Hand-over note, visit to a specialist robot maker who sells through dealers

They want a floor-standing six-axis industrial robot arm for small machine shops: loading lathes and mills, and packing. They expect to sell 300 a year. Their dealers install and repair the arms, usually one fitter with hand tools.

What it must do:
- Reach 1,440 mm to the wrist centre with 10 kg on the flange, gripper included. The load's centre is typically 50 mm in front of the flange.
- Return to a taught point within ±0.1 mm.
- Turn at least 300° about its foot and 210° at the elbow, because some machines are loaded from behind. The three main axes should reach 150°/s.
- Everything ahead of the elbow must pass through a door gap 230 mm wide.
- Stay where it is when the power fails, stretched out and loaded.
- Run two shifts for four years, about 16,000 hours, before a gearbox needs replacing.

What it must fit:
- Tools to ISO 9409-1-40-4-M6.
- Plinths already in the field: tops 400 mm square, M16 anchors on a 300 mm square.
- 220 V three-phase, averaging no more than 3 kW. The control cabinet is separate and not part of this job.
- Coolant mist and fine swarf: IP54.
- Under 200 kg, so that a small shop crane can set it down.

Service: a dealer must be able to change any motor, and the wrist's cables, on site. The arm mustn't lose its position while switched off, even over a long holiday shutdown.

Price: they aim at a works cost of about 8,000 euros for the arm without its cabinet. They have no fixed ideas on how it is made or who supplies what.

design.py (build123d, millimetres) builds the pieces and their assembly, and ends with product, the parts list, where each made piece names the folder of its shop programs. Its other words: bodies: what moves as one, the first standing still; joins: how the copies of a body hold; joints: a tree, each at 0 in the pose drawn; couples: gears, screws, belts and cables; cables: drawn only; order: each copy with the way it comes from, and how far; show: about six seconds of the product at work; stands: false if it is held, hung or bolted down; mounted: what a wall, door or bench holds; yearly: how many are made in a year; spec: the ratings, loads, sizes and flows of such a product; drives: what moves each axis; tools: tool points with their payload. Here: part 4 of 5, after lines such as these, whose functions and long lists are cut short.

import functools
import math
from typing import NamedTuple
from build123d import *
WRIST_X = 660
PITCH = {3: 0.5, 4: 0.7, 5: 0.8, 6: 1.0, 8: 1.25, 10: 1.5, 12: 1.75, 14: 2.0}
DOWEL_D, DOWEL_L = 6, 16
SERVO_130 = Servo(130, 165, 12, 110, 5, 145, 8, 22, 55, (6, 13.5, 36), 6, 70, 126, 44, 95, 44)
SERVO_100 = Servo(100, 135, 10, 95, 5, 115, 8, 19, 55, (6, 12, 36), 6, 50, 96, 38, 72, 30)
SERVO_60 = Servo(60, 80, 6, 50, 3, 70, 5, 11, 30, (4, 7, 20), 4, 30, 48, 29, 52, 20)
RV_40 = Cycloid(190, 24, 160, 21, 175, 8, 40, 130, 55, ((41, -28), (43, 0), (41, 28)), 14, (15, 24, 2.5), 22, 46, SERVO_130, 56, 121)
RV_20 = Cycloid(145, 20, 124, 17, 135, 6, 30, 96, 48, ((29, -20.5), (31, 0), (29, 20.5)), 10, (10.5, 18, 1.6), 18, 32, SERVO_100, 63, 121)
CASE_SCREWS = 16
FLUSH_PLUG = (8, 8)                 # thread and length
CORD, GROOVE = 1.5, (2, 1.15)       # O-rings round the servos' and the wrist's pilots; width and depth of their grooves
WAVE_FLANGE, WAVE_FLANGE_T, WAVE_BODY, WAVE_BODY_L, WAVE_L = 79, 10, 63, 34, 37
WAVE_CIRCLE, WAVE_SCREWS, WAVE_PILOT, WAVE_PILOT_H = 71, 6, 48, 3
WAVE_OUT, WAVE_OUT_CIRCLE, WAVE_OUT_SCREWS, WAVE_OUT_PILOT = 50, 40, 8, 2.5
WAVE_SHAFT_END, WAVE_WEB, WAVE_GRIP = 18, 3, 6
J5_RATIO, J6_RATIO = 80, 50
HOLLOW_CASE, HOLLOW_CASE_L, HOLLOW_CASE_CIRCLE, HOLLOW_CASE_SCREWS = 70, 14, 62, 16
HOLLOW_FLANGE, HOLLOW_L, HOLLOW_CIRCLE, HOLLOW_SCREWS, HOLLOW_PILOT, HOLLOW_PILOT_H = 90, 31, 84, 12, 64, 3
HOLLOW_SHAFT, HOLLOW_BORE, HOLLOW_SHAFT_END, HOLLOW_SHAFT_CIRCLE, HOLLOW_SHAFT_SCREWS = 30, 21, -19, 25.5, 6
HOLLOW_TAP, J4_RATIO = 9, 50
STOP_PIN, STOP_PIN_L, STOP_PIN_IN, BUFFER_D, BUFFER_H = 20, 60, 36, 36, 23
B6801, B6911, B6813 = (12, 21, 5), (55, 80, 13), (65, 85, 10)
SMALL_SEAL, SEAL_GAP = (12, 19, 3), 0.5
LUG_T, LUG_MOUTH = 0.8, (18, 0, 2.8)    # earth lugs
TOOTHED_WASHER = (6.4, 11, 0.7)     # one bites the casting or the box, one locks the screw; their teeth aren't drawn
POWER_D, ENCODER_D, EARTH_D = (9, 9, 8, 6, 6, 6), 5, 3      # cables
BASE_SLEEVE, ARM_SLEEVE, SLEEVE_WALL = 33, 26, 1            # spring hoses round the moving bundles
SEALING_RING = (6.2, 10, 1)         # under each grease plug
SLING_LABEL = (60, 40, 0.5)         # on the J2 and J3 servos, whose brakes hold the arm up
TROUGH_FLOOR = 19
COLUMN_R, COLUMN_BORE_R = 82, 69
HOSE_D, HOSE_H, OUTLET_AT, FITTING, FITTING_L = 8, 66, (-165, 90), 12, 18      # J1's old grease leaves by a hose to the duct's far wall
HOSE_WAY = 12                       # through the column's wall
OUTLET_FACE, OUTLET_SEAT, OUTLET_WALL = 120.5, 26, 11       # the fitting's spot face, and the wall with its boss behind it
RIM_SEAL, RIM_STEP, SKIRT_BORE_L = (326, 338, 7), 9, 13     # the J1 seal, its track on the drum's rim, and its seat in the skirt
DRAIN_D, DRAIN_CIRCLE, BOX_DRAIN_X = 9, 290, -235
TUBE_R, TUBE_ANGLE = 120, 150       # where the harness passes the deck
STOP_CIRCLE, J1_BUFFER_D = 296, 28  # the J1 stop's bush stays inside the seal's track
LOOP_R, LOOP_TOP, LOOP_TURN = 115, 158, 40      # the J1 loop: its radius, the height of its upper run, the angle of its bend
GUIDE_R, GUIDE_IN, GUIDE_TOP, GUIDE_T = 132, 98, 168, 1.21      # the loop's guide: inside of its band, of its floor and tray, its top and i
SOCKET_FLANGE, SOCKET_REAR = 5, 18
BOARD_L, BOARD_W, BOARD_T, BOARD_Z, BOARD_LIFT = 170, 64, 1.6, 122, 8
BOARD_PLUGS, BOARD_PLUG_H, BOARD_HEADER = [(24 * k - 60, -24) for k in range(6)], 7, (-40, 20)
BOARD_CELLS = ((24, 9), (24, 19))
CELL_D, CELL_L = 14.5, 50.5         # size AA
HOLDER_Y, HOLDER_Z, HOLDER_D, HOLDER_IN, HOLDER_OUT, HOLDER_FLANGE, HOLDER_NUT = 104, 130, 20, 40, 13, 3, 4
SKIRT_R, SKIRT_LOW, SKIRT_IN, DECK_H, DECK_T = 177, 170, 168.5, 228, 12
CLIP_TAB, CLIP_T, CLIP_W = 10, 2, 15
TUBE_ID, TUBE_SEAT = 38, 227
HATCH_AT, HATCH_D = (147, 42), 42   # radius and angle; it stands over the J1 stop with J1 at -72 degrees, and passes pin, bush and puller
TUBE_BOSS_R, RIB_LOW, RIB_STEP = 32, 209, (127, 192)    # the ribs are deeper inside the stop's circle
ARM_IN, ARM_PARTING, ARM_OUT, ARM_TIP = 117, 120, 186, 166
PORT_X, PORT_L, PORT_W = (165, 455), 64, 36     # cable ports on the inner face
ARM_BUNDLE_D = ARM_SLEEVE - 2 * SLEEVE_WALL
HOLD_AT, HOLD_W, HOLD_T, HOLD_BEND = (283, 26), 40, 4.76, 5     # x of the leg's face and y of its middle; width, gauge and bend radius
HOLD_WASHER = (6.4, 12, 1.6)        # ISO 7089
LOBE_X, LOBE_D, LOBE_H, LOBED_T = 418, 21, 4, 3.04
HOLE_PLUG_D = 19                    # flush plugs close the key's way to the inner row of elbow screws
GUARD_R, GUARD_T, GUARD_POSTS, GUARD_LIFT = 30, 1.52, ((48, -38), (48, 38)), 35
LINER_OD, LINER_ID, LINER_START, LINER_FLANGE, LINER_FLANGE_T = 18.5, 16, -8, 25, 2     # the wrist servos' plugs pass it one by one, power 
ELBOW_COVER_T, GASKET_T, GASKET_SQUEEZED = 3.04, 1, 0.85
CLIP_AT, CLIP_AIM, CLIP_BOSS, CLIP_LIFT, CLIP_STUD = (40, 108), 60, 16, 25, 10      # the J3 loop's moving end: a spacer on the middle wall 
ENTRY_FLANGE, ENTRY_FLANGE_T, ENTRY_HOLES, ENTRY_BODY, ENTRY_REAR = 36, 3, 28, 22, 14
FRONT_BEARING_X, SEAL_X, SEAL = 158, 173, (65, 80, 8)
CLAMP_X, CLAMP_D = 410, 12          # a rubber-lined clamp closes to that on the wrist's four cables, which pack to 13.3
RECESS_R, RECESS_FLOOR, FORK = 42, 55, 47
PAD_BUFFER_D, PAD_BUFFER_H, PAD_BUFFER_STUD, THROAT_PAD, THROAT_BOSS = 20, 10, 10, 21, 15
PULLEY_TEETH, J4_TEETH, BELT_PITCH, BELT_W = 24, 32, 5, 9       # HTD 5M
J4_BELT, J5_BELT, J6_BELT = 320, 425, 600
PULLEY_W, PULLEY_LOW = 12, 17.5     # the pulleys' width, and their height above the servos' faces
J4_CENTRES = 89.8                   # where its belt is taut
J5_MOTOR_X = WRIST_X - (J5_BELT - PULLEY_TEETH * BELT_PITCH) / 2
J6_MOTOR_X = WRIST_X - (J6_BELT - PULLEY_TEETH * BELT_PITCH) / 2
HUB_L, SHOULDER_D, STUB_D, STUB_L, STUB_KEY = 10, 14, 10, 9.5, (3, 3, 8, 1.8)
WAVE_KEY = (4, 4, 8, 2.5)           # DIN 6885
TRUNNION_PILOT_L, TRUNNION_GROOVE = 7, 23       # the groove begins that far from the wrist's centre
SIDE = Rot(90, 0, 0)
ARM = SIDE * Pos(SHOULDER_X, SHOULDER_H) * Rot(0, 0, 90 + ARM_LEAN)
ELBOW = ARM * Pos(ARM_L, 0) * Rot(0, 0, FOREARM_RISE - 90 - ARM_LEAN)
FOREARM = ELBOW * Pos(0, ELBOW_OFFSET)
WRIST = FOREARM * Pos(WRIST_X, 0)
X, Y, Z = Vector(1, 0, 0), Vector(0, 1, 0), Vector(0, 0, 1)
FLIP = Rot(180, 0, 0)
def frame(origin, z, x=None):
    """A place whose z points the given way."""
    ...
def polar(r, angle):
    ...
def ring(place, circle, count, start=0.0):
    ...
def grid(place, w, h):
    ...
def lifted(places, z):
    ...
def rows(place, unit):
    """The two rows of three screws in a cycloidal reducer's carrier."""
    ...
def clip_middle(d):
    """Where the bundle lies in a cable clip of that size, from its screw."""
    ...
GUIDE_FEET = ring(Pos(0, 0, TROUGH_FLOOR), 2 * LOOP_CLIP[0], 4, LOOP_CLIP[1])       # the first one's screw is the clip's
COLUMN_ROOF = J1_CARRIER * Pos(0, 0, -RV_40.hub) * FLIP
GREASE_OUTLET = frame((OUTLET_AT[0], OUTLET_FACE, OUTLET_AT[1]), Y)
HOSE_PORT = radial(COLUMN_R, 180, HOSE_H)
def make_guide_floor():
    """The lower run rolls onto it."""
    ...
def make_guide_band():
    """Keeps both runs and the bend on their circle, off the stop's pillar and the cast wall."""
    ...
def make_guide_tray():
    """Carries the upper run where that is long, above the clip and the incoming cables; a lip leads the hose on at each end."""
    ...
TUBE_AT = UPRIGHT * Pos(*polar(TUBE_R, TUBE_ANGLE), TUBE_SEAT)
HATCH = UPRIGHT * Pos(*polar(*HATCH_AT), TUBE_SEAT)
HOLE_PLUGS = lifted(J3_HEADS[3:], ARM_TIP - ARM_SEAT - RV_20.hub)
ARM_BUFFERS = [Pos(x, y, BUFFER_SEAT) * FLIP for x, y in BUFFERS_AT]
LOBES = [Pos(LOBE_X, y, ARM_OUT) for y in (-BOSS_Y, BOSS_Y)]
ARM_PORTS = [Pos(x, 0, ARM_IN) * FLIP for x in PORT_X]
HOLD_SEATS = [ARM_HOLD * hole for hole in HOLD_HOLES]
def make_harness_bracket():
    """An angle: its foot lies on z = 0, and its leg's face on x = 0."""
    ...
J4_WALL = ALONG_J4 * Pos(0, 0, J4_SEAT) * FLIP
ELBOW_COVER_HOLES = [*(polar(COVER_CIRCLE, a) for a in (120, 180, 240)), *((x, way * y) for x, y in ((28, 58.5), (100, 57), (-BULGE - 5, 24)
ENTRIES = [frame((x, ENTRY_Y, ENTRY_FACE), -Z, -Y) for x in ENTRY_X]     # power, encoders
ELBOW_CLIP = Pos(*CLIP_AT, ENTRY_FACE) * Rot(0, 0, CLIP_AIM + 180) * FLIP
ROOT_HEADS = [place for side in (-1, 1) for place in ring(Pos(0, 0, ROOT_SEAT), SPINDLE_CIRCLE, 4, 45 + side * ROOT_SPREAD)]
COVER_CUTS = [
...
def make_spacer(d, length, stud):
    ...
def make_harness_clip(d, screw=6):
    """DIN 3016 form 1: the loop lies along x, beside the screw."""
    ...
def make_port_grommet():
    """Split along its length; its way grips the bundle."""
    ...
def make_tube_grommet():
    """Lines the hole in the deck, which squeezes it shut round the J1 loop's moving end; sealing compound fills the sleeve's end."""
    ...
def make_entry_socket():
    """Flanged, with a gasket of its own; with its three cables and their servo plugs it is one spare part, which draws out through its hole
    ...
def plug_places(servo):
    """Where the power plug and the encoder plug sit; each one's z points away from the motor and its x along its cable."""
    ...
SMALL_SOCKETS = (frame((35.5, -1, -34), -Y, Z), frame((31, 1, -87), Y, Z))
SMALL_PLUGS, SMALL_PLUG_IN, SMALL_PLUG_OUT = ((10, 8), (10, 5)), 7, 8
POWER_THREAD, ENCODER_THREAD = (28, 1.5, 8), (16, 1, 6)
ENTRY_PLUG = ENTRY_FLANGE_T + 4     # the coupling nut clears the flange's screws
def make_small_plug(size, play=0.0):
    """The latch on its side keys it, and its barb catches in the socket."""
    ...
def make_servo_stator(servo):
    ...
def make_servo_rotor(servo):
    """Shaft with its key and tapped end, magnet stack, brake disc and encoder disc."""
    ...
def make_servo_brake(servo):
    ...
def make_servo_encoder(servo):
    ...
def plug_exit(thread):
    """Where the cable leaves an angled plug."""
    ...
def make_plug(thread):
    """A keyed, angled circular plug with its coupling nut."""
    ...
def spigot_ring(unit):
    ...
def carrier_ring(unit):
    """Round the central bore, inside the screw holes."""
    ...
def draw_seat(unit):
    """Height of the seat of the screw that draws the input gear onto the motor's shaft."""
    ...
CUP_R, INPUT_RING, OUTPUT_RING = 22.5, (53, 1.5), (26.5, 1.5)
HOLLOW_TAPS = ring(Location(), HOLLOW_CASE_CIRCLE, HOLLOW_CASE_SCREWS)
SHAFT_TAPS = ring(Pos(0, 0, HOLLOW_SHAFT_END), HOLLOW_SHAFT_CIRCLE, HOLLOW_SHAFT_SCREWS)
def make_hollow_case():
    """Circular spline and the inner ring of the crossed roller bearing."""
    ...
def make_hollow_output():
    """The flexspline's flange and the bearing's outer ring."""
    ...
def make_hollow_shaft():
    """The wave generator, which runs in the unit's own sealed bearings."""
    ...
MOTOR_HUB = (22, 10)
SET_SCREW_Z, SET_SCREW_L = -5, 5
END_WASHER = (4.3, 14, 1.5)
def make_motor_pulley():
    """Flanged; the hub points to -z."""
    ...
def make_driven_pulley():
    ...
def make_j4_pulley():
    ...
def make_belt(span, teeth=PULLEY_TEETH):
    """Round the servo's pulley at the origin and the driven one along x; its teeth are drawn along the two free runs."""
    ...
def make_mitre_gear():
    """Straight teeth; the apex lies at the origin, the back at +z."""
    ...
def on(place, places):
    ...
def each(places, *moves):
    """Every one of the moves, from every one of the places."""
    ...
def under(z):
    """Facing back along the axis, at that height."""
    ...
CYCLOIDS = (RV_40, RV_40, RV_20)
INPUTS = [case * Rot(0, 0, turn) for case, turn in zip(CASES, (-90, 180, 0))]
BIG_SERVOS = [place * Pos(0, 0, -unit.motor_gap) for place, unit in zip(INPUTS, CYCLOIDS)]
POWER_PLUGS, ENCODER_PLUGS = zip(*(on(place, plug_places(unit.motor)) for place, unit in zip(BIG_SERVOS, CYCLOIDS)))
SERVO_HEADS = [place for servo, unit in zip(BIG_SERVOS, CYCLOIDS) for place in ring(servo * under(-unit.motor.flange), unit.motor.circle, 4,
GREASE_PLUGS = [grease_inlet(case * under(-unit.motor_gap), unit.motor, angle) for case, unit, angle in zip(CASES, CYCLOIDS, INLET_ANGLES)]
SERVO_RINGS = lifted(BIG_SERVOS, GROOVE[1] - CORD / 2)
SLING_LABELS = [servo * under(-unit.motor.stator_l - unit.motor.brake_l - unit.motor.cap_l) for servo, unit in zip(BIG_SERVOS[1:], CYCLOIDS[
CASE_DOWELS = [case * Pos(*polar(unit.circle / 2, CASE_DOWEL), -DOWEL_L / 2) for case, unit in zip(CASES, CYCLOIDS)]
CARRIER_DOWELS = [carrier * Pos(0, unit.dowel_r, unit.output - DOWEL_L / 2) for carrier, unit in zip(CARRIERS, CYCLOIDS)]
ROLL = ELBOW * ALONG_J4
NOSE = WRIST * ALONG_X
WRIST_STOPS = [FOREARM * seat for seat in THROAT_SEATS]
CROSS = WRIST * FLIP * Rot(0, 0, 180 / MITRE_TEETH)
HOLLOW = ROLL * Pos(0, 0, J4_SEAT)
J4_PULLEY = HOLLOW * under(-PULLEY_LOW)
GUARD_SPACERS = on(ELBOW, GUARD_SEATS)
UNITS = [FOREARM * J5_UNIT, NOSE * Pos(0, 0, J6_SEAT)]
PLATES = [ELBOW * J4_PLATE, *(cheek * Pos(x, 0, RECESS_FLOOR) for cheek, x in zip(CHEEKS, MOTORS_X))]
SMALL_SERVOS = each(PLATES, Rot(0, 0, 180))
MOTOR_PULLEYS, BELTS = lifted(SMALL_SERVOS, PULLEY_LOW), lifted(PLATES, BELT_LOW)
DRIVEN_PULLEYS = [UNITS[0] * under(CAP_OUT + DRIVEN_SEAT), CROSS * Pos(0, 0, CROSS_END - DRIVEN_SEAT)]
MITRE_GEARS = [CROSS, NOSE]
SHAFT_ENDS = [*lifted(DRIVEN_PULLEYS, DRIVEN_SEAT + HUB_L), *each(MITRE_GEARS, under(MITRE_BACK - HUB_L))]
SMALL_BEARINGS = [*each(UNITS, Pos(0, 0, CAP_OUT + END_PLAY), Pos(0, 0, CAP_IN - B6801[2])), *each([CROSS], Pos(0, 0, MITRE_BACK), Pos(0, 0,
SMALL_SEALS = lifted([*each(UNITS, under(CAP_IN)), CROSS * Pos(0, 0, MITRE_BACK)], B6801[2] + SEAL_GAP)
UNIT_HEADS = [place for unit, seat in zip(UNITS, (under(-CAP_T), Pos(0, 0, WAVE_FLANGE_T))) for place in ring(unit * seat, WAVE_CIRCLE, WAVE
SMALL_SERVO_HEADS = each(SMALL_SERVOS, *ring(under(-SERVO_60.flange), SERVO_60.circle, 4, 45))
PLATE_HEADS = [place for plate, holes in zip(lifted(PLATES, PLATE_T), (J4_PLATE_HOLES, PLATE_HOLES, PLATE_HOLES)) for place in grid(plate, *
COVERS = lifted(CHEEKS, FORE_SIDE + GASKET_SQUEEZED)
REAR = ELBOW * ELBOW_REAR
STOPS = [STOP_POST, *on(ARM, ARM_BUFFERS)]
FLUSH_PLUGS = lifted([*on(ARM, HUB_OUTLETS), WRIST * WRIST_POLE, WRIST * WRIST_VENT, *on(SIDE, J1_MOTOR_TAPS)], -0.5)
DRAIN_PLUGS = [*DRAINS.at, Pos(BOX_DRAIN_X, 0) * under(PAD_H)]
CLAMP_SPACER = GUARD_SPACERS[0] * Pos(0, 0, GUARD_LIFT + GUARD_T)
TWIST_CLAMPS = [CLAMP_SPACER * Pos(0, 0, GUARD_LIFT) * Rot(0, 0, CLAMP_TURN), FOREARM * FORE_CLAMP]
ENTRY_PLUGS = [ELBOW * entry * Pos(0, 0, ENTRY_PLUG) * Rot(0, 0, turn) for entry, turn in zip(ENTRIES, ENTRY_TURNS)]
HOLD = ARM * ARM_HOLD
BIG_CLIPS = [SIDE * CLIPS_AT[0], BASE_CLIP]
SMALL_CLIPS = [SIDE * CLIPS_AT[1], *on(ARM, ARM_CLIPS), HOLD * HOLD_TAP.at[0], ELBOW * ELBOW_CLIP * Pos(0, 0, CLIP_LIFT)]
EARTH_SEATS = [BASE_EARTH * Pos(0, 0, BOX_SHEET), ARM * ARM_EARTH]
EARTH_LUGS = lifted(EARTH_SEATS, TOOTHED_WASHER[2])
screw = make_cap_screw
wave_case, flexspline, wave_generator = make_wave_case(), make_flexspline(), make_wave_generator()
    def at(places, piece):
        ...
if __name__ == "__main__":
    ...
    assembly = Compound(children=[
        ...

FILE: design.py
        BIG_SERVOS[2] * make_servo_stator(SERVO_100),  # Servo 100 stator-1
        BIG_SERVOS[2] * make_servo_rotor(SERVO_100),  # Servo 100 rotor-1
        BIG_SERVOS[2] * make_servo_brake(SERVO_100),  # Servo 100 brake-1
        BIG_SERVOS[2] * make_servo_encoder(SERVO_100),  # Servo 100 encoder-1
        SERVO_RINGS[2] * make_o_ring(SERVO_100.pilot, CORD),  # Servo O-ring 100-1

        *at(SERVO_HEADS, screw(8, 25)),  # Servo screw M8
        *at([place * Pos(0, 0, draw_seat(unit)) for place, unit in zip(INPUTS, CYCLOIDS)], screw(6, 20)),  # Draw screw, thread lock
        *at(POWER_PLUGS, make_plug(POWER_THREAD)),  # Power plug
        *at(ENCODER_PLUGS, make_plug(ENCODER_THREAD)),  # Encoder plug
        *at(SLING_LABELS, make_sling_label()),  # Sling label
        *at(GREASE_PLUGS, make_washer(*SEALING_RING)),  # Sealing ring
        *at(lifted(GREASE_PLUGS, SEALING_RING[2]), screw(6, 10)),  # Grease plug
        *at(FLUSH_PLUGS, make_set_screw(*FLUSH_PLUG)),  # Flush plug, thread sealant
        COLUMN_ROOF * make_fitting(capped=False),  # Hose fitting-1
        GREASE_OUTLET * make_fitting(capped=True),  # Outlet fitting-1
        *at(CASE_DOWELS, make_dowel()),  # Case dowel
        *at(CARRIER_DOWELS, make_dowel()),  # Carrier dowel
        *at(STOPS, make_stop_pin()),  # Stop pin
        STOPS[0] * make_buffer(J1_BUFFER_D),  # J1 stop buffer-1
        *at(STOPS[1:], make_buffer(BUFFER_D)),  # Stop buffer
        *at(WRIST_STOPS, make_wrist_buffer()),  # Wrist buffer
        Pos(0, 0, SKIRT_LOW + SKIRT_BORE_L - RIM_SEAL[2]) * make_lip_seal(RIM_SEAL),  # J1 lip seal-1
        *at(DRAIN_PLUGS, make_drain_plug()),  # Drain plug
        HOSE_PORT * Pos(0, 0, -2) * make_hose_grommet(),  # Hose grommet-1
        SIDE * HATCH * make_hatch_plug(),  # Hatch plug-1
        Pos(0, 0, TROUGH_FLOOR) * make_guide_floor(),  # Guide floor-1
        make_guide_band(),  # Guide band-1
        Pos(0, 0, LOOP_TOP - BASE_SLEEVE / 2 - GUIDE_T) * make_guide_tray(),  # Guide tray-1
        *at(lifted(GUIDE_FEET[1:], GUIDE_T), screw(6, 10)),  # Guide screw
        SIDE * TUBE_AT * make_tube_grommet(),  # Tube grommet-1
        *at(on(ARM, ARM_PORTS), make_port_grommet()),  # Port grommet
        HOLD * make_harness_bracket(),  # Harness bracket-1
        *at(lifted(on(ARM, HOLD_SEATS), HOLD_T), make_washer(*HOLD_WASHER)),  # Bracket washer
        *at(lifted(on(ARM, HOLD_SEATS), HOLD_T + HOLD_WASHER[2]), screw(6, 16)),  # Bracket screw
        ELBOW * ELBOW_CLIP * make_spacer(6, CLIP_LIFT, CLIP_STUD),  # Clip spacer-1
        ELBOW * ENTRIES[0] * make_entry_socket(),  # Wrist power socket-1
        ELBOW * ENTRIES[1] * make_entry_socket(),  # Wrist socket-1
        *at(each(on(ELBOW, ENTRIES), *grid(Pos(0, 0, ENTRY_FLANGE_T), ENTRY_HOLES, ENTRY_HOLES)), screw(3, 10)),  # Wrist socket screw
        ENTRY_PLUGS[0] * make_plug(POWER_THREAD),  # Wrist power plug-1
        ENTRY_PLUGS[1] * make_plug(POWER_THREAD),  # Wrist plug-1
        *at(TWIST_CLAMPS, make_harness_clip(CLAMP_D, 5)),  # Cable clamp
        *at(lifted(TWIST_CLAMPS, CLIP_T), screw(5, 10)),  # Cable clamp screw
        *at(BIG_CLIPS, make_harness_clip(BASE_SLEEVE)),  # Harness clip
        *at(SMALL_CLIPS, make_harness_clip(ARM_SLEEVE)),  # Arm clip
        *at(lifted(BIG_CLIPS + SMALL_CLIPS, CLIP_T), screw(6, 10)),  # Clip screw
        *at(EARTH_LUGS, make_earth_lug()),  # Earth lug
        *at(EARTH_SEATS + lifted(EARTH_LUGS, LUG_T), make_washer(*TOOTHED_WASHER)),  # Toothed lock washer
        *at(lifted(EARTH_LUGS, LUG_T + TOOTHED_WASHER[2]), screw(6, 12)),  # Earth screw

        ARM * Pos(0, 0, ARM_OUT) * make_lobed_plate(),  # Lobed plate-1
        *at(lifted(on(ARM, LOBES), LOBED_T), make_cup_washer()),  # Cup washer
        *at(lifted(on(ARM, LOBES), LOBED_T + LOBE_H), make_countersunk_screw(5, 16)),  # Lobed plate screw
        *at(on(ARM, HOLE_PLUGS), make_hole_plug()),  # Hole plug

        ROLL * make_j4_collar(),  # J4 collar-1
        *at(on(ROLL, COLLAR_HEADS), screw(5, 35)),  # Collar screw
        ROLL * Pos(0, 0, FRONT_BEARING_X) * make_bearing(B6911, outer=True, balls=3),  # Bearing 6911 outer ring-1
        ROLL * Pos(0, 0, FRONT_BEARING_X) * make_bearing(B6911, outer=False, balls=3),  # Bearing 6911 inner ring-1
        ROLL * Pos(0, 0, SEAL_X) * make_lip_seal(SEAL),  # Lip seal-1
        ROLL * make_j4_spindle(),  # J4 spindle-1
        *at(on(ROLL, ROOT_HEADS), screw(5, 25)),  # Spindle screw
        ROLL * make_cable_liner(),  # Cable liner-1
        ROLL * make_j4_hub(),  # J4 hub-1
        *at(on(ROLL, J4_HUB_HEADS), screw(4, 25)),  # J4 hub screw
        HOLLOW * make_hollow_case(),  # Hollow unit case-1
        HOLLOW * make_hollow_output(),  # Hollow unit output-1
        HOLLOW * make_hollow_shaft(),  # Hollow unit shaft-1
        *at(ring(HOLLOW * under(HOLLOW_CASE_L), HOLLOW_CIRCLE, HOLLOW_SCREWS), screw(3, 25)),  # Hollow output screw
        HOLLOW * make_j4_adapter(),  # J4 adapter-1
        *at(on(HOLLOW, ADAPTER_CUTS[1].at), screw(3, 16)),  # Hollow case screw
        *at(on(HOLLOW, ADAPTER_CUTS[0].at), screw(4, 16)),  # Adapter screw
        J4_PULLEY * make_j4_pulley(),  # J4 pulley-1
        *at(ring(J4_PULLEY * Pos(0, 0, PULLEY_W), HOLLOW_SHAFT_CIRCLE, HOLLOW_SHAFT_SCREWS), screw(3, 16)),  # Pulley screw, thread lock
        *at([*GUARD_SPACERS, CLAMP_SPACER], make_spacer(5, GUARD_LIFT, 8)),  # Guard spacer
        ELBOW * J4_WALL * Pos(0, 0, GUARD_LIFT) * make_belt_guard(),  # Belt guard-1
        GUARD_SPACERS[1] * Pos(0, 0, GUARD_LIFT + GUARD_T) * screw(5, 10),  # Guard screw-1
        REAR * Pos(0, 0, GASKET_SQUEEZED - GASKET_T) * make_elbow_gasket(),  # Elbow gasket-1
        REAR * Pos(0, 0, GASKET_SQUEEZED) * make_elbow_cover(),  # Elbow cover-1
        *at([REAR * Pos(x, y, GASKET_SQUEEZED + ELBOW_COVER_T) for x, y in ELBOW_COVER_HOLES], make_button_screw(4, 10)),  # Elbow cover screw

        *at(SMALL_SERVOS, make_servo_stator(SERVO_60)),  # Servo 60 stator
        *at(SMALL_SERVOS, make_servo_rotor(SERVO_60)),  # Servo 60 rotor
        *at(SMALL_SERVOS, make_servo_brake(SERVO_60)),  # Servo 60 brake
        *at(SMALL_SERVOS, make_servo_encoder(SERVO_60)),  # Servo 60 encoder
        *at(each(SMALL_SERVOS, SMALL_SOCKETS[0]), make_small_plug(SMALL_PLUGS[0])),  # Small power plug
        *at(each(SMALL_SERVOS, SMALL_SOCKETS[1]), make_small_plug(SMALL_PLUGS[1])),  # Small encoder plug
        UNITS[0] * wave_case,  # Circular spline 80-1
        UNITS[0] * flexspline,  # Flexspline 80-1
        UNITS[0] * wave_generator,  # Wave generator 80-1
        UNITS[1] * wave_case,  # Circular spline 50-1
        UNITS[1] * flexspline,  # Flexspline 50-1
        UNITS[1] * wave_generator,  # Wave generator 50-1
        *at(UNIT_HEADS, screw(4, 20)),  # Unit screw
        *at(each(UNITS, *OUTPUT_HEADS), screw(4, 12)),  # Output screw
        *at(lifted(UNITS, WAVE_L - 0.4), make_o_ring(*OUTPUT_RING)),  # Output O-ring
        *at(lifted(UNITS, 0.4), make_o_ring(*INPUT_RING)),  # Input O-ring
        *at(lifted(UNITS, WAVE_SHAFT_END + WAVE_WEB), screw(4, 10)),  # Wave generator screw, thread lock

        *at(UNITS, make_bearing_cap()),  # Bearing cap
        *at(UNITS, make_input_shaft()),  # Input shaft
        *at(SMALL_BEARINGS, make_bearing(B6801, outer=True)),  # Bearing 6801 outer ring
        *at(SMALL_BEARINGS, make_bearing(B6801, outer=False)),  # Bearing 6801 inner ring
        *at(SMALL_SEALS, make_lip_seal(SMALL_SEAL)),  # Shaft seal
        *at(each(UNITS, INPUT_KEYS[1][1]), make_key(WAVE_KEY)),  # Wave generator key
        *at([*each(UNITS, INPUT_KEYS[0][1]), *(CROSS * seat for _, seat in CROSS_KEYS)], make_key(STUB_KEY)),  # Stub key
        WRIST * FLIP * make_trunnion(),  # Trunnion-1
        CROSS * Pos(0, 0, TRUNNION_GROOVE + GROOVE[0] / 2) * make_o_ring(*TRUNNION_RING),  # Trunnion O-ring-1
        NOSE * Pos(0, 0, CAP_SEAT - GROOVE[1] + CORD / 2) * make_o_ring(*CAP_RING),  # Cap O-ring-1
        *at(on(WRIST * FLIP, TRUNNION_HEADS), screw(4, 40)),  # Trunnion screw
        CROSS * Pos(0, 0, FORK) * make_bearing(B6813, outer=True),  # Bearing 6813 outer ring-1
        CROSS * Pos(0, 0, FORK) * make_bearing(B6813, outer=False),  # Bearing 6813 inner ring-1
        CROSS * make_cross_shaft(),  # Cross shaft-1
        *at(MITRE_GEARS, make_mitre_gear()),  # Mitre gear
        *at(DRIVEN_PULLEYS, make_driven_pulley()),  # Driven pulley
        *at(SHAFT_ENDS, make_washer(*END_WASHER)),  # End washer
        *at(lifted(SHAFT_ENDS, END_WASHER[2]), make_button_screw(4, 10)),  # End screw, thread lock

        PLATES[0] * make_j4_motor_plate(),  # J4 motor plate-1
        *at(PLATES[1:], make_motor_plate()),  # Motor plate
        *at(SMALL_SERVO_HEADS, screw(5, 12)),  # Wrist servo screw
        *at(PLATE_HEADS, make_washer(5.3, 10, 1)),  # Motor plate washer
        *at(lifted(PLATE_HEADS, 1), screw(5, 16)),  # Motor plate screw
        *at(MOTOR_PULLEYS, make_motor_pulley()),  # Motor pulley
        *at(each(MOTOR_PULLEYS, frame((0, SERVO_60.shaft / 2 + SET_SCREW_L, SET_SCREW_Z), Y)), make_set_screw(4, SET_SCREW_L)),  # Pulley set screw, thread lock
        BELTS[0] * make_belt(J4_CENTRES, J4_TEETH),  # J4 belt-1
        BELTS[1] * make_belt(WRIST_X - J5_MOTOR_X),  # J5 belt-1
        BELTS[2] * make_belt(WRIST_X - J6_MOTOR_X),  # J6 belt-1
        *at(lifted(COVERS, -GASKET_T), make_forearm_gasket()),  # Forearm gasket

        *at(COVERS, make_forearm_cover()),  # Forearm cover
        *at(each(COVERS, *COVER_CUTS[1].at), screw(4, 12)),  # Forearm cover screw
    ])


# ================================================================ harness
# Supply, all from the control cabinet, whose two-channel stop circuit drops the drives' contactors and the brake relays:
#   motor rail     6 servo drives, 220 V AC 3-phase; peak 27 A (J1, J2), 15 A (J3), 5.5 A (J4 to J6)   power socket, 16 A pins, doubled for J1 and J2
#   brake rail     24 V DC, 3.5 A, one relay for each brake                                           power socket
#   encoder rail   5 V DC, 0.9 A, RS-485 to each drive                                                signal socket, then the encoder board
#   backup rail    two 3.6 V lithium cells behind screw caps, changed one at a time, 0.3 mA           encoder board
# Each servo has one cable for U, V, W, earth and its brake (1.5 mm2 at J1 and J2, 1.0 at J3, 0.5 at the wrist), and one for its encoder, which also reports its heat.
# The wrist's six cables part at two plugs on the elbow, and again at each servo. All are robot cable, for a moving bend of six diameters and a twist of 400 degrees a metre.
#   wrist power plug and socket, 600 V: U, V, W and brake of J4 to J6, and their common earth, which mates first and is bonded to the shell
#   wrist plug and socket, keyed differently: their three encoders only, on the encoder and backup rails
# The drives limit and fuse the motor rail. The servos' frames earth turntable, elbow and forearm; base and upper arm have a 2.5 mm2 lead and a screw of their own.
POWER_SEATS = ((5.2, 20), (5.2, 140), (5.2, 260), (12.4, 240), (12.4, 160), (12.4, 0))      # radius and angle in the bundle
ENCODER_SEATS = ((12.4, 320), (12.4, 200), (12.4, 120), (12.4, 40), (12.4, 80), (12.4, 280))
EARTH_LEAD_SEAT = (7.6, 80)
J4_POWER_SEATS, J4_ENCODER_SEATS = ((0, 0), (3.6, 150), (3.6, 330)), ((0, 0), (4.1, 240), (4.1, 60))


def way(place, heading=Z):
    """A direction in a place's frame, as the product sees it."""
    return (place * Pos(heading)).position - place.position


def lay(body, place, *points):
    """Points with their headings, given in a link's frame."""
    return [(body, (place * Pos(point)).position, way(place, Vector(heading).normalized())) for point, heading in points]


def in_trough(angle, z, turn, rise=0):
    return (*polar(LOOP_R, angle), z), (*polar(turn, angle + 90), rise)


def in_bend(angle):
    """So far round the J1 loop's rolling bend, from the lower run."""
    ahead, rise = polar(1, angle)
    return in_trough(LOOP_TURN - math.degrees(LOOP_BEND * rise / LOOP_R), LOOP_LOW + LOOP_BEND * (1 - ahead), -ahead, rise)


def in_clip(body, clip, d, turn=1):
    return lay(body, clip, *((clip_middle(d) + X * side * turn * CLIP_W / 2, X * turn) for side in (-1, 1)))


def into_plug(body, place, thread):
    return lay(body, place, (plug_exit(thread), -X))


WORLD = Location()
TUBE_XY = polar(TUBE_R, TUBE_ANGLE)
LOOP_LOW = TROUGH_FLOOR + GUIDE_T + clip_middle(BASE_SLEEVE).Z
LOOP_BEND = (LOOP_TOP - LOOP_LOW) / 2
# The middle lines of the three moving loops; each lies in a spring hose that is clamped at both ends
J1_LOOP = (in_clip("base", BIG_CLIPS[1], BASE_SLEEVE)
           + lay("base", WORLD, in_trough(130, LOOP_LOW, -1), in_trough(85, LOOP_LOW, -1), *(in_bend(angle) for angle in range(0, 181, 45)), in_trough(85, LOOP_TOP, 1))
           + lay("turntable", WORLD, in_trough(TUBE_ANGLE - 25, LOOP_TOP, 1), in_trough(TUBE_ANGLE - 7.5, LOOP_TOP + 14.5, 1, 1), ((*TUBE_XY, RIB_LOW - 1), Z), ((*TUBE_XY, TUBE_SEAT + 2), Z)))
# The J2 loop keeps its slack on the far side: it takes 950 to wrap over the shoulder ring when the arm leans right forward
J2_LOOP = (in_clip("turntable", SMALL_CLIPS[0], ARM_SLEEVE) + lay("turntable", WORLD, ((90, 88, 292), (0, -0.25, 1)), ((84, 26, 420), Z), ((84, 24, 500), Z))
           + lay("upper arm", ARM, ((160, 4, -104), (0.5, -0.2, -0.85)), ((255, -20, -196), X), ((330, -24, -120), Z), ((330, -24, 24), Z)) + in_clip("upper arm", SMALL_CLIPS[1], ARM_SLEEVE, -1))
# The J3 loop leaves its bracket square to the arm and swings round the far side of the elbow: 585 between the clips, so that it never bends on less than 3.5 diameters
J3_LOOP = (in_clip("upper arm", SMALL_CLIPS[2], ARM_SLEEVE) + lay("upper arm", ARM, ((345, 10, 102), -X), ((298, 12, 55), -Z)) + in_clip("upper arm", SMALL_CLIPS[3], ARM_SLEEVE)
           + lay("upper arm", ARM, ((308, 22, -124), (0.26, 0.15, -0.95)), ((371, 38, -218), (0.8, 0.1, -0.58)), ((483, 34, -248), (0.97, -0.2, 0.05)))
           + lay("elbow", ELBOW, ((5, -13, -220), (0.3, 0.9, 0.3))) + in_clip("elbow", SMALL_CLIPS[4], ARM_SLEEVE, -1))
# The stretches of the trunk: the first axis whose cables are still in it, how far the bundle spreads, and its middle line
TO_UPPER_ARM = [
    (1, 1.0, lay("base", WORLD, ((-168, -30, 46), (1, -0.2, -0.2))) + J1_LOOP),
    (1, 0.8, lay("turntable", WORLD, ((-84, 82, 256), (0.65, 0.75, 0)))),
    (1, 1.0, in_clip("turntable", BIG_CLIPS[0], BASE_SLEEVE)),
    (3, 0.72, J2_LOOP),
]
TRUNK = [
    *TO_UPPER_ARM,
    (3, 0.72, lay("upper arm", ARM, ((PORT_X[0] + 32, -4, 82), -X), ((PORT_X[0], 0, ARM_IN - 3), Z), ((PORT_X[0], 0, ARM_IN + 4), Z), ((203, 8, 154), (1, 0.3, 0)), ((275, 35, 154), X),
                  ((355, 34, 154), X), ((419, 8, 154), (1, -0.4, 0)), ((PORT_X[1], 0, ARM_IN + 4), -Z), ((PORT_X[1], 0, ARM_IN - 1), -Z), ((PORT_X[1] - 28, 5, 88), -X)) + J3_LOOP),
]
# J4 twists the J5 and J6 cables between two clamps, 510 apart along them: 373 degrees a metre. They lie free in the liner, and rise through the hand window
CLAMP_H = RECESS_FLOOR + clip_middle(CLAMP_D).Z
J4_RUN = (in_clip("elbow", TWIST_CLAMPS[0], CLAMP_D) + lay("elbow", TWIST_CLAMPS[0], (clip_middle(CLAMP_D) + X * 23, X)) + lay("elbow", FOREARM, ((LINER_START - 2, 0, 0), X))
          + lay("forearm", FOREARM, ((315, 0, 0), X), ((359, 0, CLAMP_H / 2), (1, 0, 3))) + in_clip("forearm", TWIST_CLAMPS[1], CLAMP_D))
THROUGH_J4 = [(5, 1.0, J4_RUN)]


def in_trunk(axis, seat, trunk=TRUNK):
    """One cable's points along the trunk; the bundle turns with its middle line and doesn't twist."""
    points, across, before = [], Vector(0, *polar(*seat)), X
    for first, spread, line in trunk:
        for body, point, heading in line if first <= axis else ():
            across -= (before + heading) * (across.dot(heading) / (1 + before.dot(heading)))
            points.append((body, point + across * spread, heading))
            before = heading
    return points


def small_plug(body, servo, which):
    return lay(body, SMALL_SERVOS[servo] * SMALL_SOCKETS[which], ((0, 0, SMALL_PLUG_OUT), -Z))


def service_loop(y, z, down):
    """From the forearm's clamp round under the J5 cover to y and z, and back down through the hand window."""
    back = CLAMP_X + CLIP_W / 2
    return lay("forearm", FOREARM, ((back + 20, 0.55 * y, (z + CLAMP_H) / 2), (0, y, z - CLAMP_H)), ((back, y, z), -X), ((*down, RECESS_FLOOR), -Z))


def into_wrist_plug(which, k):
    return lay("elbow", ENTRY_PLUGS[which], (plug_exit(POWER_THREAD) + Vector(0, *polar(3.5, 120 * k)), -X))


def from_wrist_socket(which, k):
    return lay("elbow", ELBOW * ENTRIES[which], ((*polar(6, 120 * k + 90), -ENTRY_REAR), -Z))


POWER_ENDS = [
    lay("turntable", WORLD, ((5, 106, 275), (0.1, -0.7, 0.9))) + into_plug("turntable", POWER_PLUGS[0], POWER_THREAD),
    lay("turntable", WORLD, ((34, 122, 292), (0.6, -0.3, 0.8)), ((72, 54, 418), Z)) + into_plug("turntable", POWER_PLUGS[1], POWER_THREAD),
    lay("elbow", ELBOW, ((100, 124, -192), X), ((130, 92, -182), -Y), ((92, 40, -162), (-0.5, -0.8, 0.3))) + into_plug("elbow", POWER_PLUGS[2], POWER_THREAD),
    *(lay("elbow", ELBOW, ((44, y, z), -X), ((0, y - 6, low), -X)) + into_wrist_plug(0, k) for k, (y, z, low) in enumerate(((134, -186, -184), (138, -191, -189), (141, -196, -183)))),
]
ENCODER_ENDS = [
    lay("turntable", WORLD, ((22, 96, 316), (0.2, -0.3, 1)), ((40, 74, 396), Z)) + into_plug("turntable", ENCODER_PLUGS[0], ENCODER_THREAD),
    lay("turntable", WORLD, ((40, 150, 300), (0.6, 0.4, 0.8))) + into_plug("turntable", ENCODER_PLUGS[1], ENCODER_THREAD),
    lay("elbow", ELBOW, ((84, 122, -182), X), ((110, 96, -172), -Y), ((68, 52, -160), (-0.7, -0.7, 0.1))) + into_plug("elbow", ENCODER_PLUGS[2], ENCODER_THREAD),
    *(into_wrist_plug(1, k) for k in range(3)),
]
# From the elbow's sockets on; J4's own two pass the end of the belt guard and the servo's window
WRIST_POWER = [
    lay("elbow", ELBOW, ((-28, 174, -116), X), ((44, 174, -130), X)) + small_plug("elbow", 0, 0),
    service_loop(35, 88, (372, 31)) + lay("forearm", FOREARM, ((400, 39, 21), X), ((445, 39, 21), X)) + small_plug("forearm", 1, 0),
    service_loop(-38, 80, (386, -32)) + lay("forearm", FOREARM, ((385, -32, 2), -Z)) + small_plug("forearm", 2, 0),
]
WRIST_ENCODERS = [
    lay("elbow", ELBOW, ((-2, 158, -124), (1, -0.5, 0)), ((46, 128, -136), (1, -0.4, 0)), ((102, 116, -128), X)) + small_plug("elbow", 0, 1),
    service_loop(-34, 88, (368, -31)) + lay("forearm", FOREARM, ((368, -35, -4), -Z), ((396, -39, -32), X), ((448, -39, -32), X)) + small_plug("forearm", 1, 1),
    service_loop(37, 79, (389, 31)) + small_plug("forearm", 2, 1),
]


def cable(d, finish, points):
    return {"d": d, "finish": finish, "through": [[body, [round(v, 2) for v in point], [round(v, 3) for v in heading]] for body, point, heading in points]}


def at_socket(socket, across):
    return lay("base", PANEL * SOCKETS[socket], ((across, 0, -SOCKET_REAR), -Z))


def at_board(x, y):
    return lay("base", PANEL * BOARD, ((x, y, BOARD_T + BOARD_PLUG_H), Z))


def into_board(x, y):
    return [(body, point, -heading) for body, point, heading in at_board(x, y)]


GREASE_HOSE = (lay("base", COLUMN_ROOF, ((0, 0, FITTING_L), Z))
               + lay("base", WORLD, ((-26, 0, 55), -X), ((-62, 0, HOSE_H), -X), ((-COLUMN_R - 2, 0, HOSE_H), -X), ((-140, 20, OUTLET_AT[1]), (-1, 0.8, 0)))
               + lay("base", GREASE_OUTLET, ((0, 0, -OUTLET_WALL - 2), Z)))
CABLES = [
    *(cable(POWER_D[k], "black rubber", at_socket(0, 13 * (k - 2.5)) + in_trunk(k + 1, POWER_SEATS[k]) + POWER_ENDS[k]) for k in range(6)),
    *(cable(ENCODER_D, "dark grey rubber", at_board(*BOARD_PLUGS[k]) + in_trunk(k + 1, ENCODER_SEATS[k]) + ENCODER_ENDS[k]) for k in range(6)),
    *(cable(POWER_D[k + 3], "black rubber", from_wrist_socket(0, k) + in_trunk(k + 4, J4_POWER_SEATS[k], THROUGH_J4) + WRIST_POWER[k]) for k in range(3)),
    *(cable(ENCODER_D, "dark grey rubber", from_wrist_socket(1, k) + in_trunk(k + 4, J4_ENCODER_SEATS[k], THROUGH_J4) + WRIST_ENCODERS[k]) for k in range(3)),
    cable(2, "grey plastic", at_socket(1, 12) + lay("base", PANEL, ((-48, 100, 36), Y)) + into_board(*BOARD_HEADER)),
    *(cable(2, "red plastic", lay("base", PANEL * holder, ((side * HOLDER_D / 2, 0, 5 - HOLDER_IN), X * side)) + into_board(*plug)) for holder, plug, side in zip(HOLDERS, BOARD_CELLS, (1, -1))),
    cable(EARTH_D, "green plastic", at_socket(0, -40) + lay("base", PANEL, ((-30, 82, 36), -X)) + lay("base", EARTH_LUGS[0], (LUG_MOUTH, -X))),
    cable(EARTH_D, "green plastic", at_socket(0, 40) + in_trunk(3, EARTH_LEAD_SEAT, TO_UPPER_ARM) + lay("upper arm", EARTH_LUGS[1], (LUG_MOUTH, -X))),
    *(cable(d, "black plastic", loop) for d, loop in ((BASE_SLEEVE, J1_LOOP), (ARM_SLEEVE, J2_LOOP), (ARM_SLEEVE, J3_LOOP))),
    cable(HOSE_D, "white plastic", GREASE_HOSE),
]


# ================================================================ the product
def n(name, count=1, nth=1):
    """The names in the nth set of so many copies."""
    return [f"{name}-{k + 1}" for k in range((nth - 1) * count, nth * count)]


def made(name, material, finish):
    return {name: {"folder": name.lower().replace(" ", "_"), "material": material, "finish": finish}}


def bought(name, what, finish=None, **more):
    return {name: {"bought": what, **({"finish": finish} if finish else {}), **more}}


def thread(d, place, z0, z1, male=False, pitch=None):
    return {"male": male, "d": d, "pitch": pitch or PITCH[d], "from": list((place * Pos(0, 0, z0)).position), "to": list((place * Pos(0, 0, z1)).position)}


def plug_thread(size, place, male):
    return thread(size[0], place, 0, size[2], male, size[1])


def servo_pieces(servo, what, grams):
    name, sockets = f"Servo {servo.frame}", [[plug_thread(size, place, True)] * (servo is not SERVO_60) for size, place in zip((POWER_THREAD, ENCODER_THREAD), plug_places(servo))]
    draw = [thread(servo.draw_screw, WORLD, servo.shaft_l, servo.shaft_l - 2.7 * servo.draw_screw)]
    return {**bought(f"{name} stator", what, SERVO_GREY, material="steel", grams=grams[0], threads=sockets[0]),
            **bought(f"{name} rotor", what, "steel", material="steel", grams=grams[1], threads=draw),
            **bought(f"{name} brake", what, SERVO_GREY, material="steel", grams=grams[2]),
            **bought(f"{name} encoder", what, SERVO_GREY, material="aluminium", grams=grams[3], threads=sockets[1])}


def cycloid_pieces(unit, size, grams):
    what, holes = f"cycloidal reducer RV-{size} {unit.ratio}:1 with its main bearings", rows(Pos(0, 0, unit.output), unit)
    return {**bought(f"Reducer {size} case", what, WHITE, material="steel", grams=grams[0]),
            **bought(f"Reducer {size} carrier", what, "steel", material="steel", grams=grams[1], threads=[thread(unit.row_screw, hole, 0, -2 * unit.row_screw) for hole in holes]),
            **bought(f"Reducer {size} input gear", what, "steel", material="steel", grams=grams[2]),
            **bought(f"Hub washer {size}", "hardened washer ISO 7092, 300 HV, {} x {} x {}".format(*unit.washer), FLAKE, material="steel"),
            **bought(f"Spigot O-ring {size}", "ORING {}x{}".format(*spigot_ring(unit))),
            **bought(f"Carrier O-ring {size}", "ORING {}x{}".format(*carrier_ring(unit))),
            **bought(f"Servo O-ring {unit.motor.frame}", f"ORING {unit.motor.pilot}x{CORD}")}


def wave_pieces(ratio):
    what = f"strain wave reducer size 17 {ratio}:1, housed unit with crossed roller bearing"
    return {**bought(f"Circular spline {ratio}", what, WHITE, material="steel", grams=430),
            **bought(f"Flexspline {ratio}", what, "steel", material="steel", grams=170, threads=[thread(4, hole, -WAVE_GRIP, -WAVE_GRIP - 8) for hole in OUTPUT_HEADS]),
            **bought(f"Wave generator {ratio}", what, "steel", material="steel", grams=80)}


def hollow_pieces():
    what = f"strain wave reducer size 20 {J4_RATIO}:1, sealed hollow-shaft unit with crossed roller bearing"
    return {**bought("Hollow unit case", what, "steel", material="steel", grams=560, threads=[thread(3, hole, 0, HOLLOW_TAP) for hole in HOLLOW_TAPS]),
            **bought("Hollow unit output", what, "steel", material="steel", grams=560),
            **bought("Hollow unit shaft", what, "steel", material="steel", grams=260, threads=[thread(3, hole, 0, HOLLOW_TAP) for hole in SHAFT_TAPS])}


def holder_pieces():
    what, fine = "panel holder for one AA cell, IP67, with screw cap and nut", lambda z0, z1, male=False: thread(HOLDER_D, WORLD, z0, z1, male, 1.5)
    return {**bought("Cell holder", what, "black plastic", material="PA6", grams=9, threads=[fine(HOLDER_OUT, HOLDER_FLANGE, True), fine(-HOLDER_IN, 0, True)]),
            **bought("Cell holder cap", what, "black plastic", material="PA6", grams=3, threads=[fine(HOLDER_FLANGE, CELL_FLOOR + CELL_L)]),
            **bought("Cell holder nut", what, "black plastic", material="PA6", grams=1, threads=[fine(0, HOLDER_NUT)])}


def bearing_pieces(number, size, grams):
    what = "deep groove ball bearing {}-2RS, {} x {} x {}".format(number, *size)
    return {**bought(f"Bearing {number} outer ring", what, "steel", material="steel", grams=grams[0]), **bought(f"Bearing {number} inner ring", what, "steel", material="steel", grams=grams[1])}


def spacer_piece(name, d, length, stud, grams):
    threads = [thread(d, WORLD, 0, -stud, male=True), thread(d, WORLD, length, length - min(2.4 * d, length - 1.5))]
    return bought(name, f"hexagon spacer M{d} x {length}, male and female", "zinc steel", material="steel", grams=grams, threads=threads)


WHITE, SERVO_GREY, FLAKE, BLACK = "#f2f2f2 paint", "#626262 paint", "#8c8c8c paint", "blackened steel"
IRON, A356, AL, SHEET_AL = "ductile iron", "aluminium A356", "aluminium 6061-T6", "aluminium 5052-H32"
ALLOY, STAINLESS, MILD_SHEET, MILD_PLATE, ACETAL = "alloy steel 42CrMo4", "stainless steel 304", "steel DC01", "mild steel S235", "acetal (POM)"
# Cap screws are class 12.9; all but the earth screws and grease plugs get medium thread lock, though only the names of those that spin say so
# The heads of J5's output screws stand in the wrist's grease, and are bedded in flange sealant
CAP_SCREWS = {
    "Socket screw": "M4x10", "Box screw": "M5x12", "Connector plate screw": "M5x12", "Board screw": "M3x6", "Case screw 40E": "M8x40", "Hub screw 40E": "M14x50", "Case screw 20E": "M6x30",
    "Hub screw 20E": "M10x35", "Servo screw M8": "M8x25", "Draw screw, thread lock": "M6x20", "Grease plug": "M6x10", "Guide screw": "M6x10", "Clip screw": "M6x10", "Collar screw": "M5x35",
    "Spindle screw": "M5x25", "J4 hub screw": "M4x25", "Hollow output screw": "M3x25", "Hollow case screw": "M3x16", "Adapter screw": "M4x16", "Pulley screw, thread lock": "M3x16",
    "Guard screw": "M5x10", "Wrist socket screw": "M3x10", "Unit screw": "M4x20", "Output screw": "M4x12", "Wave generator screw, thread lock": "M4x10", "Trunnion screw": "M4x40",
    "Wrist servo screw": "M5x12", "Motor plate screw": "M5x16", "Forearm cover screw": "M4x12", "Earth screw": "M6x12", "Cable clamp screw": "M5x10",
    "Bracket screw": "M6x16",
}
SCREW_FINISH = {"Case screw 40E": WHITE, "Case screw 20E": WHITE, "Spindle screw": WHITE, "Hub screw 40E": FLAKE, "Hub screw 20E": FLAKE, "Unit screw": "zinc steel", "Forearm cover screw": "zinc steel", "Earth screw": "zinc steel"}
PIECES = {
    **made("Base", IRON, WHITE), **made("Turntable", IRON, WHITE), **made("Upper arm", A356, WHITE), **made("Elbow housing", A356, WHITE),
    **made("Forearm", A356, WHITE), **made("Forearm cover", A356, WHITE), **made("Wrist body", AL, WHITE), **made("Tool flange", ALLOY, "zinc steel"),
    **made("Box hood", MILD_SHEET, WHITE), **made("Box chassis", MILD_SHEET, WHITE), **made("Connector plate", MILD_PLATE, "zinc steel"),
    **made("Encoder board", "FR4", "green"), **made("Guide band", STAINLESS, "stainless steel"), **made("Lobed plate", SHEET_AL, WHITE),
    **made("Box frame", MILD_PLATE, WHITE), **made("Box gasket", "rubber NBR", "black rubber"), **made("Harness bracket", MILD_PLATE, WHITE), **made("Hub plate", MILD_PLATE, "zinc steel"),
    **made("J4 collar", AL, WHITE), **made("J4 spindle", AL, "anodised aluminium"), **made("J4 hub", AL, "aluminium"), **made("Cable liner", ACETAL, "white plastic"),
    **made("J4 adapter", AL, "aluminium"), **made("J4 motor plate", AL, "aluminium"), **made("Belt guard", SHEET_AL, "aluminium"),
    **made("Elbow cover", SHEET_AL, WHITE), **made("Elbow gasket", "rubber NBR", "black rubber"),
    **made("Motor plate", AL, "aluminium"), **made("Bearing cap", AL, "aluminium"), **made("Input shaft", ALLOY, "steel"), **made("Cross shaft", ALLOY, "steel"),
    **made("Trunnion", AL, "aluminium"), **made("Forearm gasket", "rubber NBR", "black rubber"), **made("Guide floor", STAINLESS, "stainless steel"), **made("Guide tray", STAINLESS, "stainless steel"),

    **servo_pieces(SERVO_130, "AC servo motor 2 kW 220 V, frame 130, 6.4 N m, 4500 rpm, with shaft oil seal, 24 V 12 N m brake, thermal protector and 17-bit absolute encoder", (5000, 2300, 1800, 400)),
    **servo_pieces(SERVO_100, "AC servo motor 1 kW 220 V, frame 100, 3.2 N m, 5000 rpm, with shaft oil seal, 24 V 5 N m brake, thermal protector and 17-bit absolute encoder", (2500, 1000, 1000, 250)),
    **servo_pieces(SERVO_60, "AC servo motor 200 W 220 V, frame 60, 0.64 N m, 6500 rpm, with two sockets, 24 V 1.3 N m brake, thermal protector and 17-bit absolute encoder", (520, 200, 300, 80)),
    **cycloid_pieces(RV_40, "40E", (3700, 5200, 400)), **cycloid_pieces(RV_20, "20E", (1900, 2550, 250)), **hollow_pieces(), **wave_pieces(J5_RATIO), **wave_pieces(J6_RATIO),
    **bearing_pieces(6801, B6801, (4, 2)), **bearing_pieces(6911, B6911, (120, 65)), **bearing_pieces(6813, B6813, (80, 48)),
    **{name: {"bought": f"ISO4762 {size}", "finish": SCREW_FINISH.get(name, BLACK)} for name, size in CAP_SCREWS.items()},
    **bought("Elbow cover screw", "ISO7380 M4x10", "zinc steel"), **bought("End screw, thread lock", "ISO7380 M4x10", BLACK), **bought("Lobed plate screw", "ISO10642 M5x16", WHITE),
    **bought("Sealing ring", "sealing ring DIN 7603 A 6 x 10 x 1", "copper", material="copper", grams=0.4),
    **bought("Pulley set screw, thread lock", f"ISO4026 M4x{SET_SCREW_L}", BLACK), **bought("Motor plate washer", "ISO7089 M5"), **bought("Bracket washer", "ISO7089 M6"),
    **bought("Flush plug, thread sealant", "ISO4026 M{}x{}".format(*FLUSH_PLUG), "zinc steel"),
    **bought("Hose fitting", f"push-in fitting M{FITTING} for hose {HOSE_D}", "nickel", material="brass", grams=22, threads=[thread(FITTING, WORLD, 0, -8, True)]),
    **bought("Outlet fitting", f"bulkhead push-in fitting M{FITTING} for hose {HOSE_D}, with screw cap", "nickel", material="brass", grams=28, threads=[thread(FITTING, WORLD, 0, -OUTLET_WALL - 2, True)]),
    **bought("Case dowel", f"ISO2338 {DOWEL_D}x{DOWEL_L}"), **bought("Carrier dowel", f"ISO2338 {DOWEL_D}x{DOWEL_L}"), **bought("Output O-ring", "ORING {}x{}".format(*OUTPUT_RING)),
    **bought("Input O-ring", "ORING {}x{}".format(*INPUT_RING)), **bought("Trunnion O-ring", "ORING {}x{}".format(*TRUNNION_RING)), **bought("Cap O-ring", "ORING {}x{}".format(*CAP_RING)),
    **bought("End washer", "shaft end washer 4.3 x 14 x 1.5", "steel", material="steel", grams=1.6),
    **bought("Cup washer", "countersunk finishing washer M5, 21 across", WHITE, material="aluminium", grams=3),
    **{name: {"bought": "parallel key DIN 6885 A {} x {} x {}".format(*key), "finish": "steel", "material": "steel"} for name, key in
       (("Stub key", STUB_KEY), ("Wave generator key", WAVE_KEY))},
    **bought("Lip seal", "radial shaft seal DIN 3760 A {} x {} x {}".format(*SEAL), "black rubber", material="rubber NBR", grams=22),
    **bought("Shaft seal", "radial shaft seal {} x {} x {}, FKM".format(*SMALL_SEAL), "black rubber", material="rubber FKM", grams=1),
    **bought("Stop pin", f"parallel pin with internal thread ISO 8733, {STOP_PIN} m6 x {STOP_PIN_L}, unhardened", "steel", material="steel", grams=135),
    **bought("Stop buffer", f"polyurethane bush {STOP_PIN} x {BUFFER_D}, 90 Shore A", "#d8d8d8 plastic", material="TPU", grams=20),
    **bought("J1 stop buffer", f"polyurethane bush {STOP_PIN} x {J1_BUFFER_D}, 90 Shore A", "#d8d8d8 plastic", material="TPU", grams=9),
    **bought("Wrist buffer", f"polyurethane buffer {PAD_BUFFER_D} x {PAD_BUFFER_H}, 90 Shore A, with M6 stud", "#d8d8d8 plastic", material="TPU", grams=9, threads=[thread(6, WORLD, 0, -PAD_BUFFER_STUD, True)]),
    **bought("Hole plug", f"ribbed flush plug {HOLE_PLUG_D}", "#f2f2f2 plastic", material="TPE", grams=0.5),
    **bought("Sling label", "self-adhesive aluminium label {} x {} x {}, engraved: ARM DROPS WITHOUT THIS MOTOR - FIRST HANG FOREARM IN A SLING FROM THE CRANE".format(*SLING_LABEL), "#f2c200 paint",
             material="aluminium", grams=3),
    **bought("Earth lug", "ring cable lug M6, 2.5 mm2, tinned", "zinc steel", material="copper", grams=2),
    **bought("Toothed lock washer", "toothed lock washer DIN 6798 A {} x {} x {}".format(*TOOTHED_WASHER), "zinc steel", material="steel", grams=0.3),
    **bought("Arm clip", f"cable clip DIN 3016, {ARM_SLEEVE} x {CLIP_W}", "zinc steel", material="steel", grams=16),
    **bought("Port grommet", f"split cable grommet {PORT_L} x {PORT_W}, one way of {ARM_BUNDLE_D}", "black rubber", material="rubber NBR", grams=22),
    **bought("Cable clamp", f"rubber-lined cable clip DIN 3016, {CLAMP_D} x {CLIP_W}", "zinc steel", material="steel", grams=9),
    **bought("J1 lip seal", "radial shaft seal with steel insert, {} x {} x {}".format(*RIM_SEAL), "black rubber", material="rubber NBR", grams=70),
    **bought("Drain plug", f"push-in drain and breather plug with filter, IP55, for hole {DRAIN_D}", "black rubber", material="rubber NBR", grams=1),
    **bought("Hatch plug", f"push-in sealing plug, IP65, for hole {HATCH_D}", "#f2f2f2 plastic", material="TPE", grams=8),
    **bought("Hose grommet", f"push-in grommet {HOSE_WAY}, one way of {HOSE_D}", "black rubber", material="rubber NBR", grams=1.5),
    **bought("Small power plug", "keyed latching servo plug, pitch 3, 6 pins 8 A 600 V", "black plastic", material="PA6", grams=2),
    **bought("Small encoder plug", "keyed latching encoder plug, pitch 2, 8 pins", "black plastic", material="PA6", grams=1),
    **bought("Harness clip", f"cable clip DIN 3016, {BASE_SLEEVE} x {CLIP_W}", "zinc steel", material="steel", grams=20),
    **bought("Tube grommet", f"split cable bush {TUBE_ID}, one way of {BASE_SLEEVE}", "black rubber", material="rubber NBR", grams=8),
    **bought("Wrist power socket", "flanged hybrid circular power socket M28, coded, 16 pins (9 phases, 6 brake, leading earth) 8 A 600 V, IP67", "#303030 paint", material="aluminium", grams=35,
             threads=[plug_thread(POWER_THREAD, Pos(0, 0, ENTRY_PLUG), True)]),
    **bought("Wrist power plug", "angled hybrid circular power plug M28, coded, touch-proof, 16 pins (9 phases, 6 brake, leading earth) 8 A 600 V, IP67", "#303030 paint", material="aluminium", grams=70,
             threads=[plug_thread(POWER_THREAD, WORLD, False)]),
    **bought("Wrist socket", "flanged circular socket M28, coded, 19 pins 8 A 250 V, IP67", "#303030 paint", material="aluminium", grams=35,
             threads=[plug_thread(POWER_THREAD, Pos(0, 0, ENTRY_PLUG), True)]),
    **bought("Wrist plug", "angled circular plug M28, coded, 19 pins 8 A 250 V, IP67", "#303030 paint", material="aluminium", grams=70, threads=[plug_thread(POWER_THREAD, WORLD, False)]),
    **holder_pieces(), **bought("Backup cell", "lithium primary cell ER14505, size AA, 3.6 V", "purple plastic", material="steel", grams=19),
    **bought("Cable socket", "heavy-duty bulkhead socket size 16B, coded, 40 pins 16 A 500 V with earth", "grey paint", material="aluminium", grams=190),
    **bought("Power plug", "keyed angled servo power plug M28, 6 pins 30 A", "#303030 paint", material="aluminium", grams=70, threads=[plug_thread(POWER_THREAD, WORLD, False)]),
    **bought("Encoder plug", "keyed angled encoder plug M16, 7 pins", "#303030 paint", material="aluminium", grams=20, threads=[plug_thread(ENCODER_THREAD, WORLD, False)]),
    **spacer_piece("Guard spacer", 5, GUARD_LIFT, 8, 15), **spacer_piece("Board spacer", 3, BOARD_LIFT, 5, 1.3), **spacer_piece("Clip spacer", 6, CLIP_LIFT, CLIP_STUD, 16),
    # Gears and pulleys are pilot-bore stock, which the supplier bores, drills, keyways and faces to these sizes
    **bought("Mitre gear", "mitre gear module 1.5, 20 teeth, hardened steel, bore 10 with keyway", "steel", material="steel", grams=45),
    **bought("Driven pulley", "timing pulley HTD 5M, 24 teeth, without flanges, bore 10 with keyway", "aluminium", material="aluminium", grams=23),
    **bought("J4 pulley", f"timing pulley HTD 5M, {J4_TEETH} teeth, without flanges, bore {HOLLOW_BORE}", "aluminium", material="aluminium", grams=44),
    **bought("Motor pulley", "timing pulley HTD 5M, 24 teeth, bore 11 with keyway", "aluminium", material="aluminium", grams=38,
             threads=[thread(4, frame((0, 0, SET_SCREW_Z), Y), MOTOR_HUB[0] / 2, SERVO_60.shaft / 2)]),
    **bought("J4 belt", f"timing belt HTD 5M {J4_BELT}, {BELT_W} wide", "black rubber", material="rubber CR", grams=11),
    **bought("J5 belt", f"timing belt HTD 5M {J5_BELT}, {BELT_W} wide", "black rubber", material="rubber CR", grams=15),
    **bought("J6 belt", f"timing belt HTD 5M {J6_BELT}, {BELT_W} wide", "black rubber", material="rubber CR", grams=21),
}

# Which copies each joint has: J1 to J3 count from 0 among the cycloidal joints, J5 and J6 among the size 17 units
RV = (("40E", 1), ("40E", 2), ("20E", 1))
WAVE = (J5_RATIO, J6_RATIO)
HOLLOW_PARTS = ["Hollow unit case-1", "Hollow unit output-1", "Hollow unit shaft-1"]
WRIST_SOCKETS, WRIST_PLUGS = ["Wrist power socket-1", "Wrist socket-1"], ["Wrist power plug-1", "Wrist plug-1"]
SERVO = ((130, 1), (130, 2), (100, 1), (60, 1), (60, 2), (60, 3))


def rv(k, name, count=1):
    return n(name.format(RV[k][0]), count, RV[k][1])


def wave(k, *parts):
    return [f"{part} {WAVE[k]}-1" for part in parts or ("Circular spline", "Flexspline", "Wave generator")]


def servo(axis, *parts):
    return [f"Servo {SERVO[axis][0]} {part}-{SERVO[axis][1]}" for part in parts or ("stator", "rotor", "brake", "encoder")]


def housed(axis):
    return servo(axis, "stator", "brake", "encoder")


def servo_ring(k):
    return [f"Servo O-ring {SERVO[k][0]}-{SERVO[k][1]}"]


def rings(number, *copies, which=("outer", "inner")):
    return [f"Bearing {number} {ring} ring-{k}" for k in copies or (1,) for ring in which]


def outer(number, *copies):
    return rings(number, *copies, which=("outer",))


def inner(number, *copies):
    return rings(number, *copies, which=("inner",))


def case_side(k):
    return [*rv(k, "Reducer {} case"), *rv(k, "Spigot O-ring {}"), *rv(k, "Case screw {}", CASE_SCREWS), *housed(k), *servo_ring(k), *n("Servo screw M8", 4, k + 1),
            f"Sealing ring-{k + 1}", f"Grease plug-{k + 1}", f"Power plug-{k + 1}", f"Encoder plug-{k + 1}", f"Case dowel-{k + 1}"]


def carrier_side(k):
    return [*rv(k, "Reducer {} carrier"), *rv(k, "Carrier O-ring {}"), *rv(k, "Hub washer {}", 6), *rv(k, "Hub screw {}", 6), f"Carrier dowel-{k + 1}"]


def spline_side(k):
    return [*wave(k, "Circular spline"), *n("Unit screw", WAVE_SCREWS, k + 1), f"Input O-ring-{k + 1}", f"Bearing cap-{k + 1}", f"Shaft seal-{k + 1}", *outer(6801, 2 * k + 1, 2 * k + 2)]


def output_side(k):
    return [*wave(k, "Flexspline"), *n("Output screw", WAVE_OUT_SCREWS, k + 1), f"Output O-ring-{k + 1}"]


def shaft_end(k):
    return [f"End washer-{k}", f"End screw, thread lock-{k}"]


def input_side(k):
    return [*wave(k, "Wave generator"), f"Wave generator screw, thread lock-{k + 1}", f"Input shaft-{k + 1}", f"Wave generator key-{k + 1}", f"Stub key-{k + 1}", *inner(6801, 2 * k + 1, 2 * k + 2)]


def on_plate(k):
    """What a frame 60 servo brings to the link that carries it."""
    return [*housed(k + 3), f"Small power plug-{k + 1}", f"Small encoder plug-{k + 1}", *n("Wrist servo screw", 4, k + 1), *n("Motor plate washer", 4, k + 1), *n("Motor plate screw", 4, k + 1), f"J{k + 4} belt-1"]


def clip(k):
    """One of the smaller clips and its screw."""
    return [f"Arm clip-{k}", f"Clip screw-{k + len(BIG_CLIPS)}"]


def earth_stack(k):
    return [f"Toothed lock washer-{k}", f"Earth lug-{k}", f"Toothed lock washer-{k + 2}", f"Earth screw-{k}"]


def flush_plugs(body):
    return [f"Flush plug, thread sealant-{k}" for k in {"upper arm": (1, 2), "wrist": (3, 4), "turntable": (5, 6, 7, 8)}[body]]


def clamp(k):
    return [f"Cable clamp-{k}", f"Cable clamp screw-{k}"]


def stops(part):
    """The upper arm's four; the first pin of all stands in the base."""
    return n("Stop pin", len(STOPS))[1:] if part == "pin" else n("Stop buffer", len(ARM_BUFFERS))
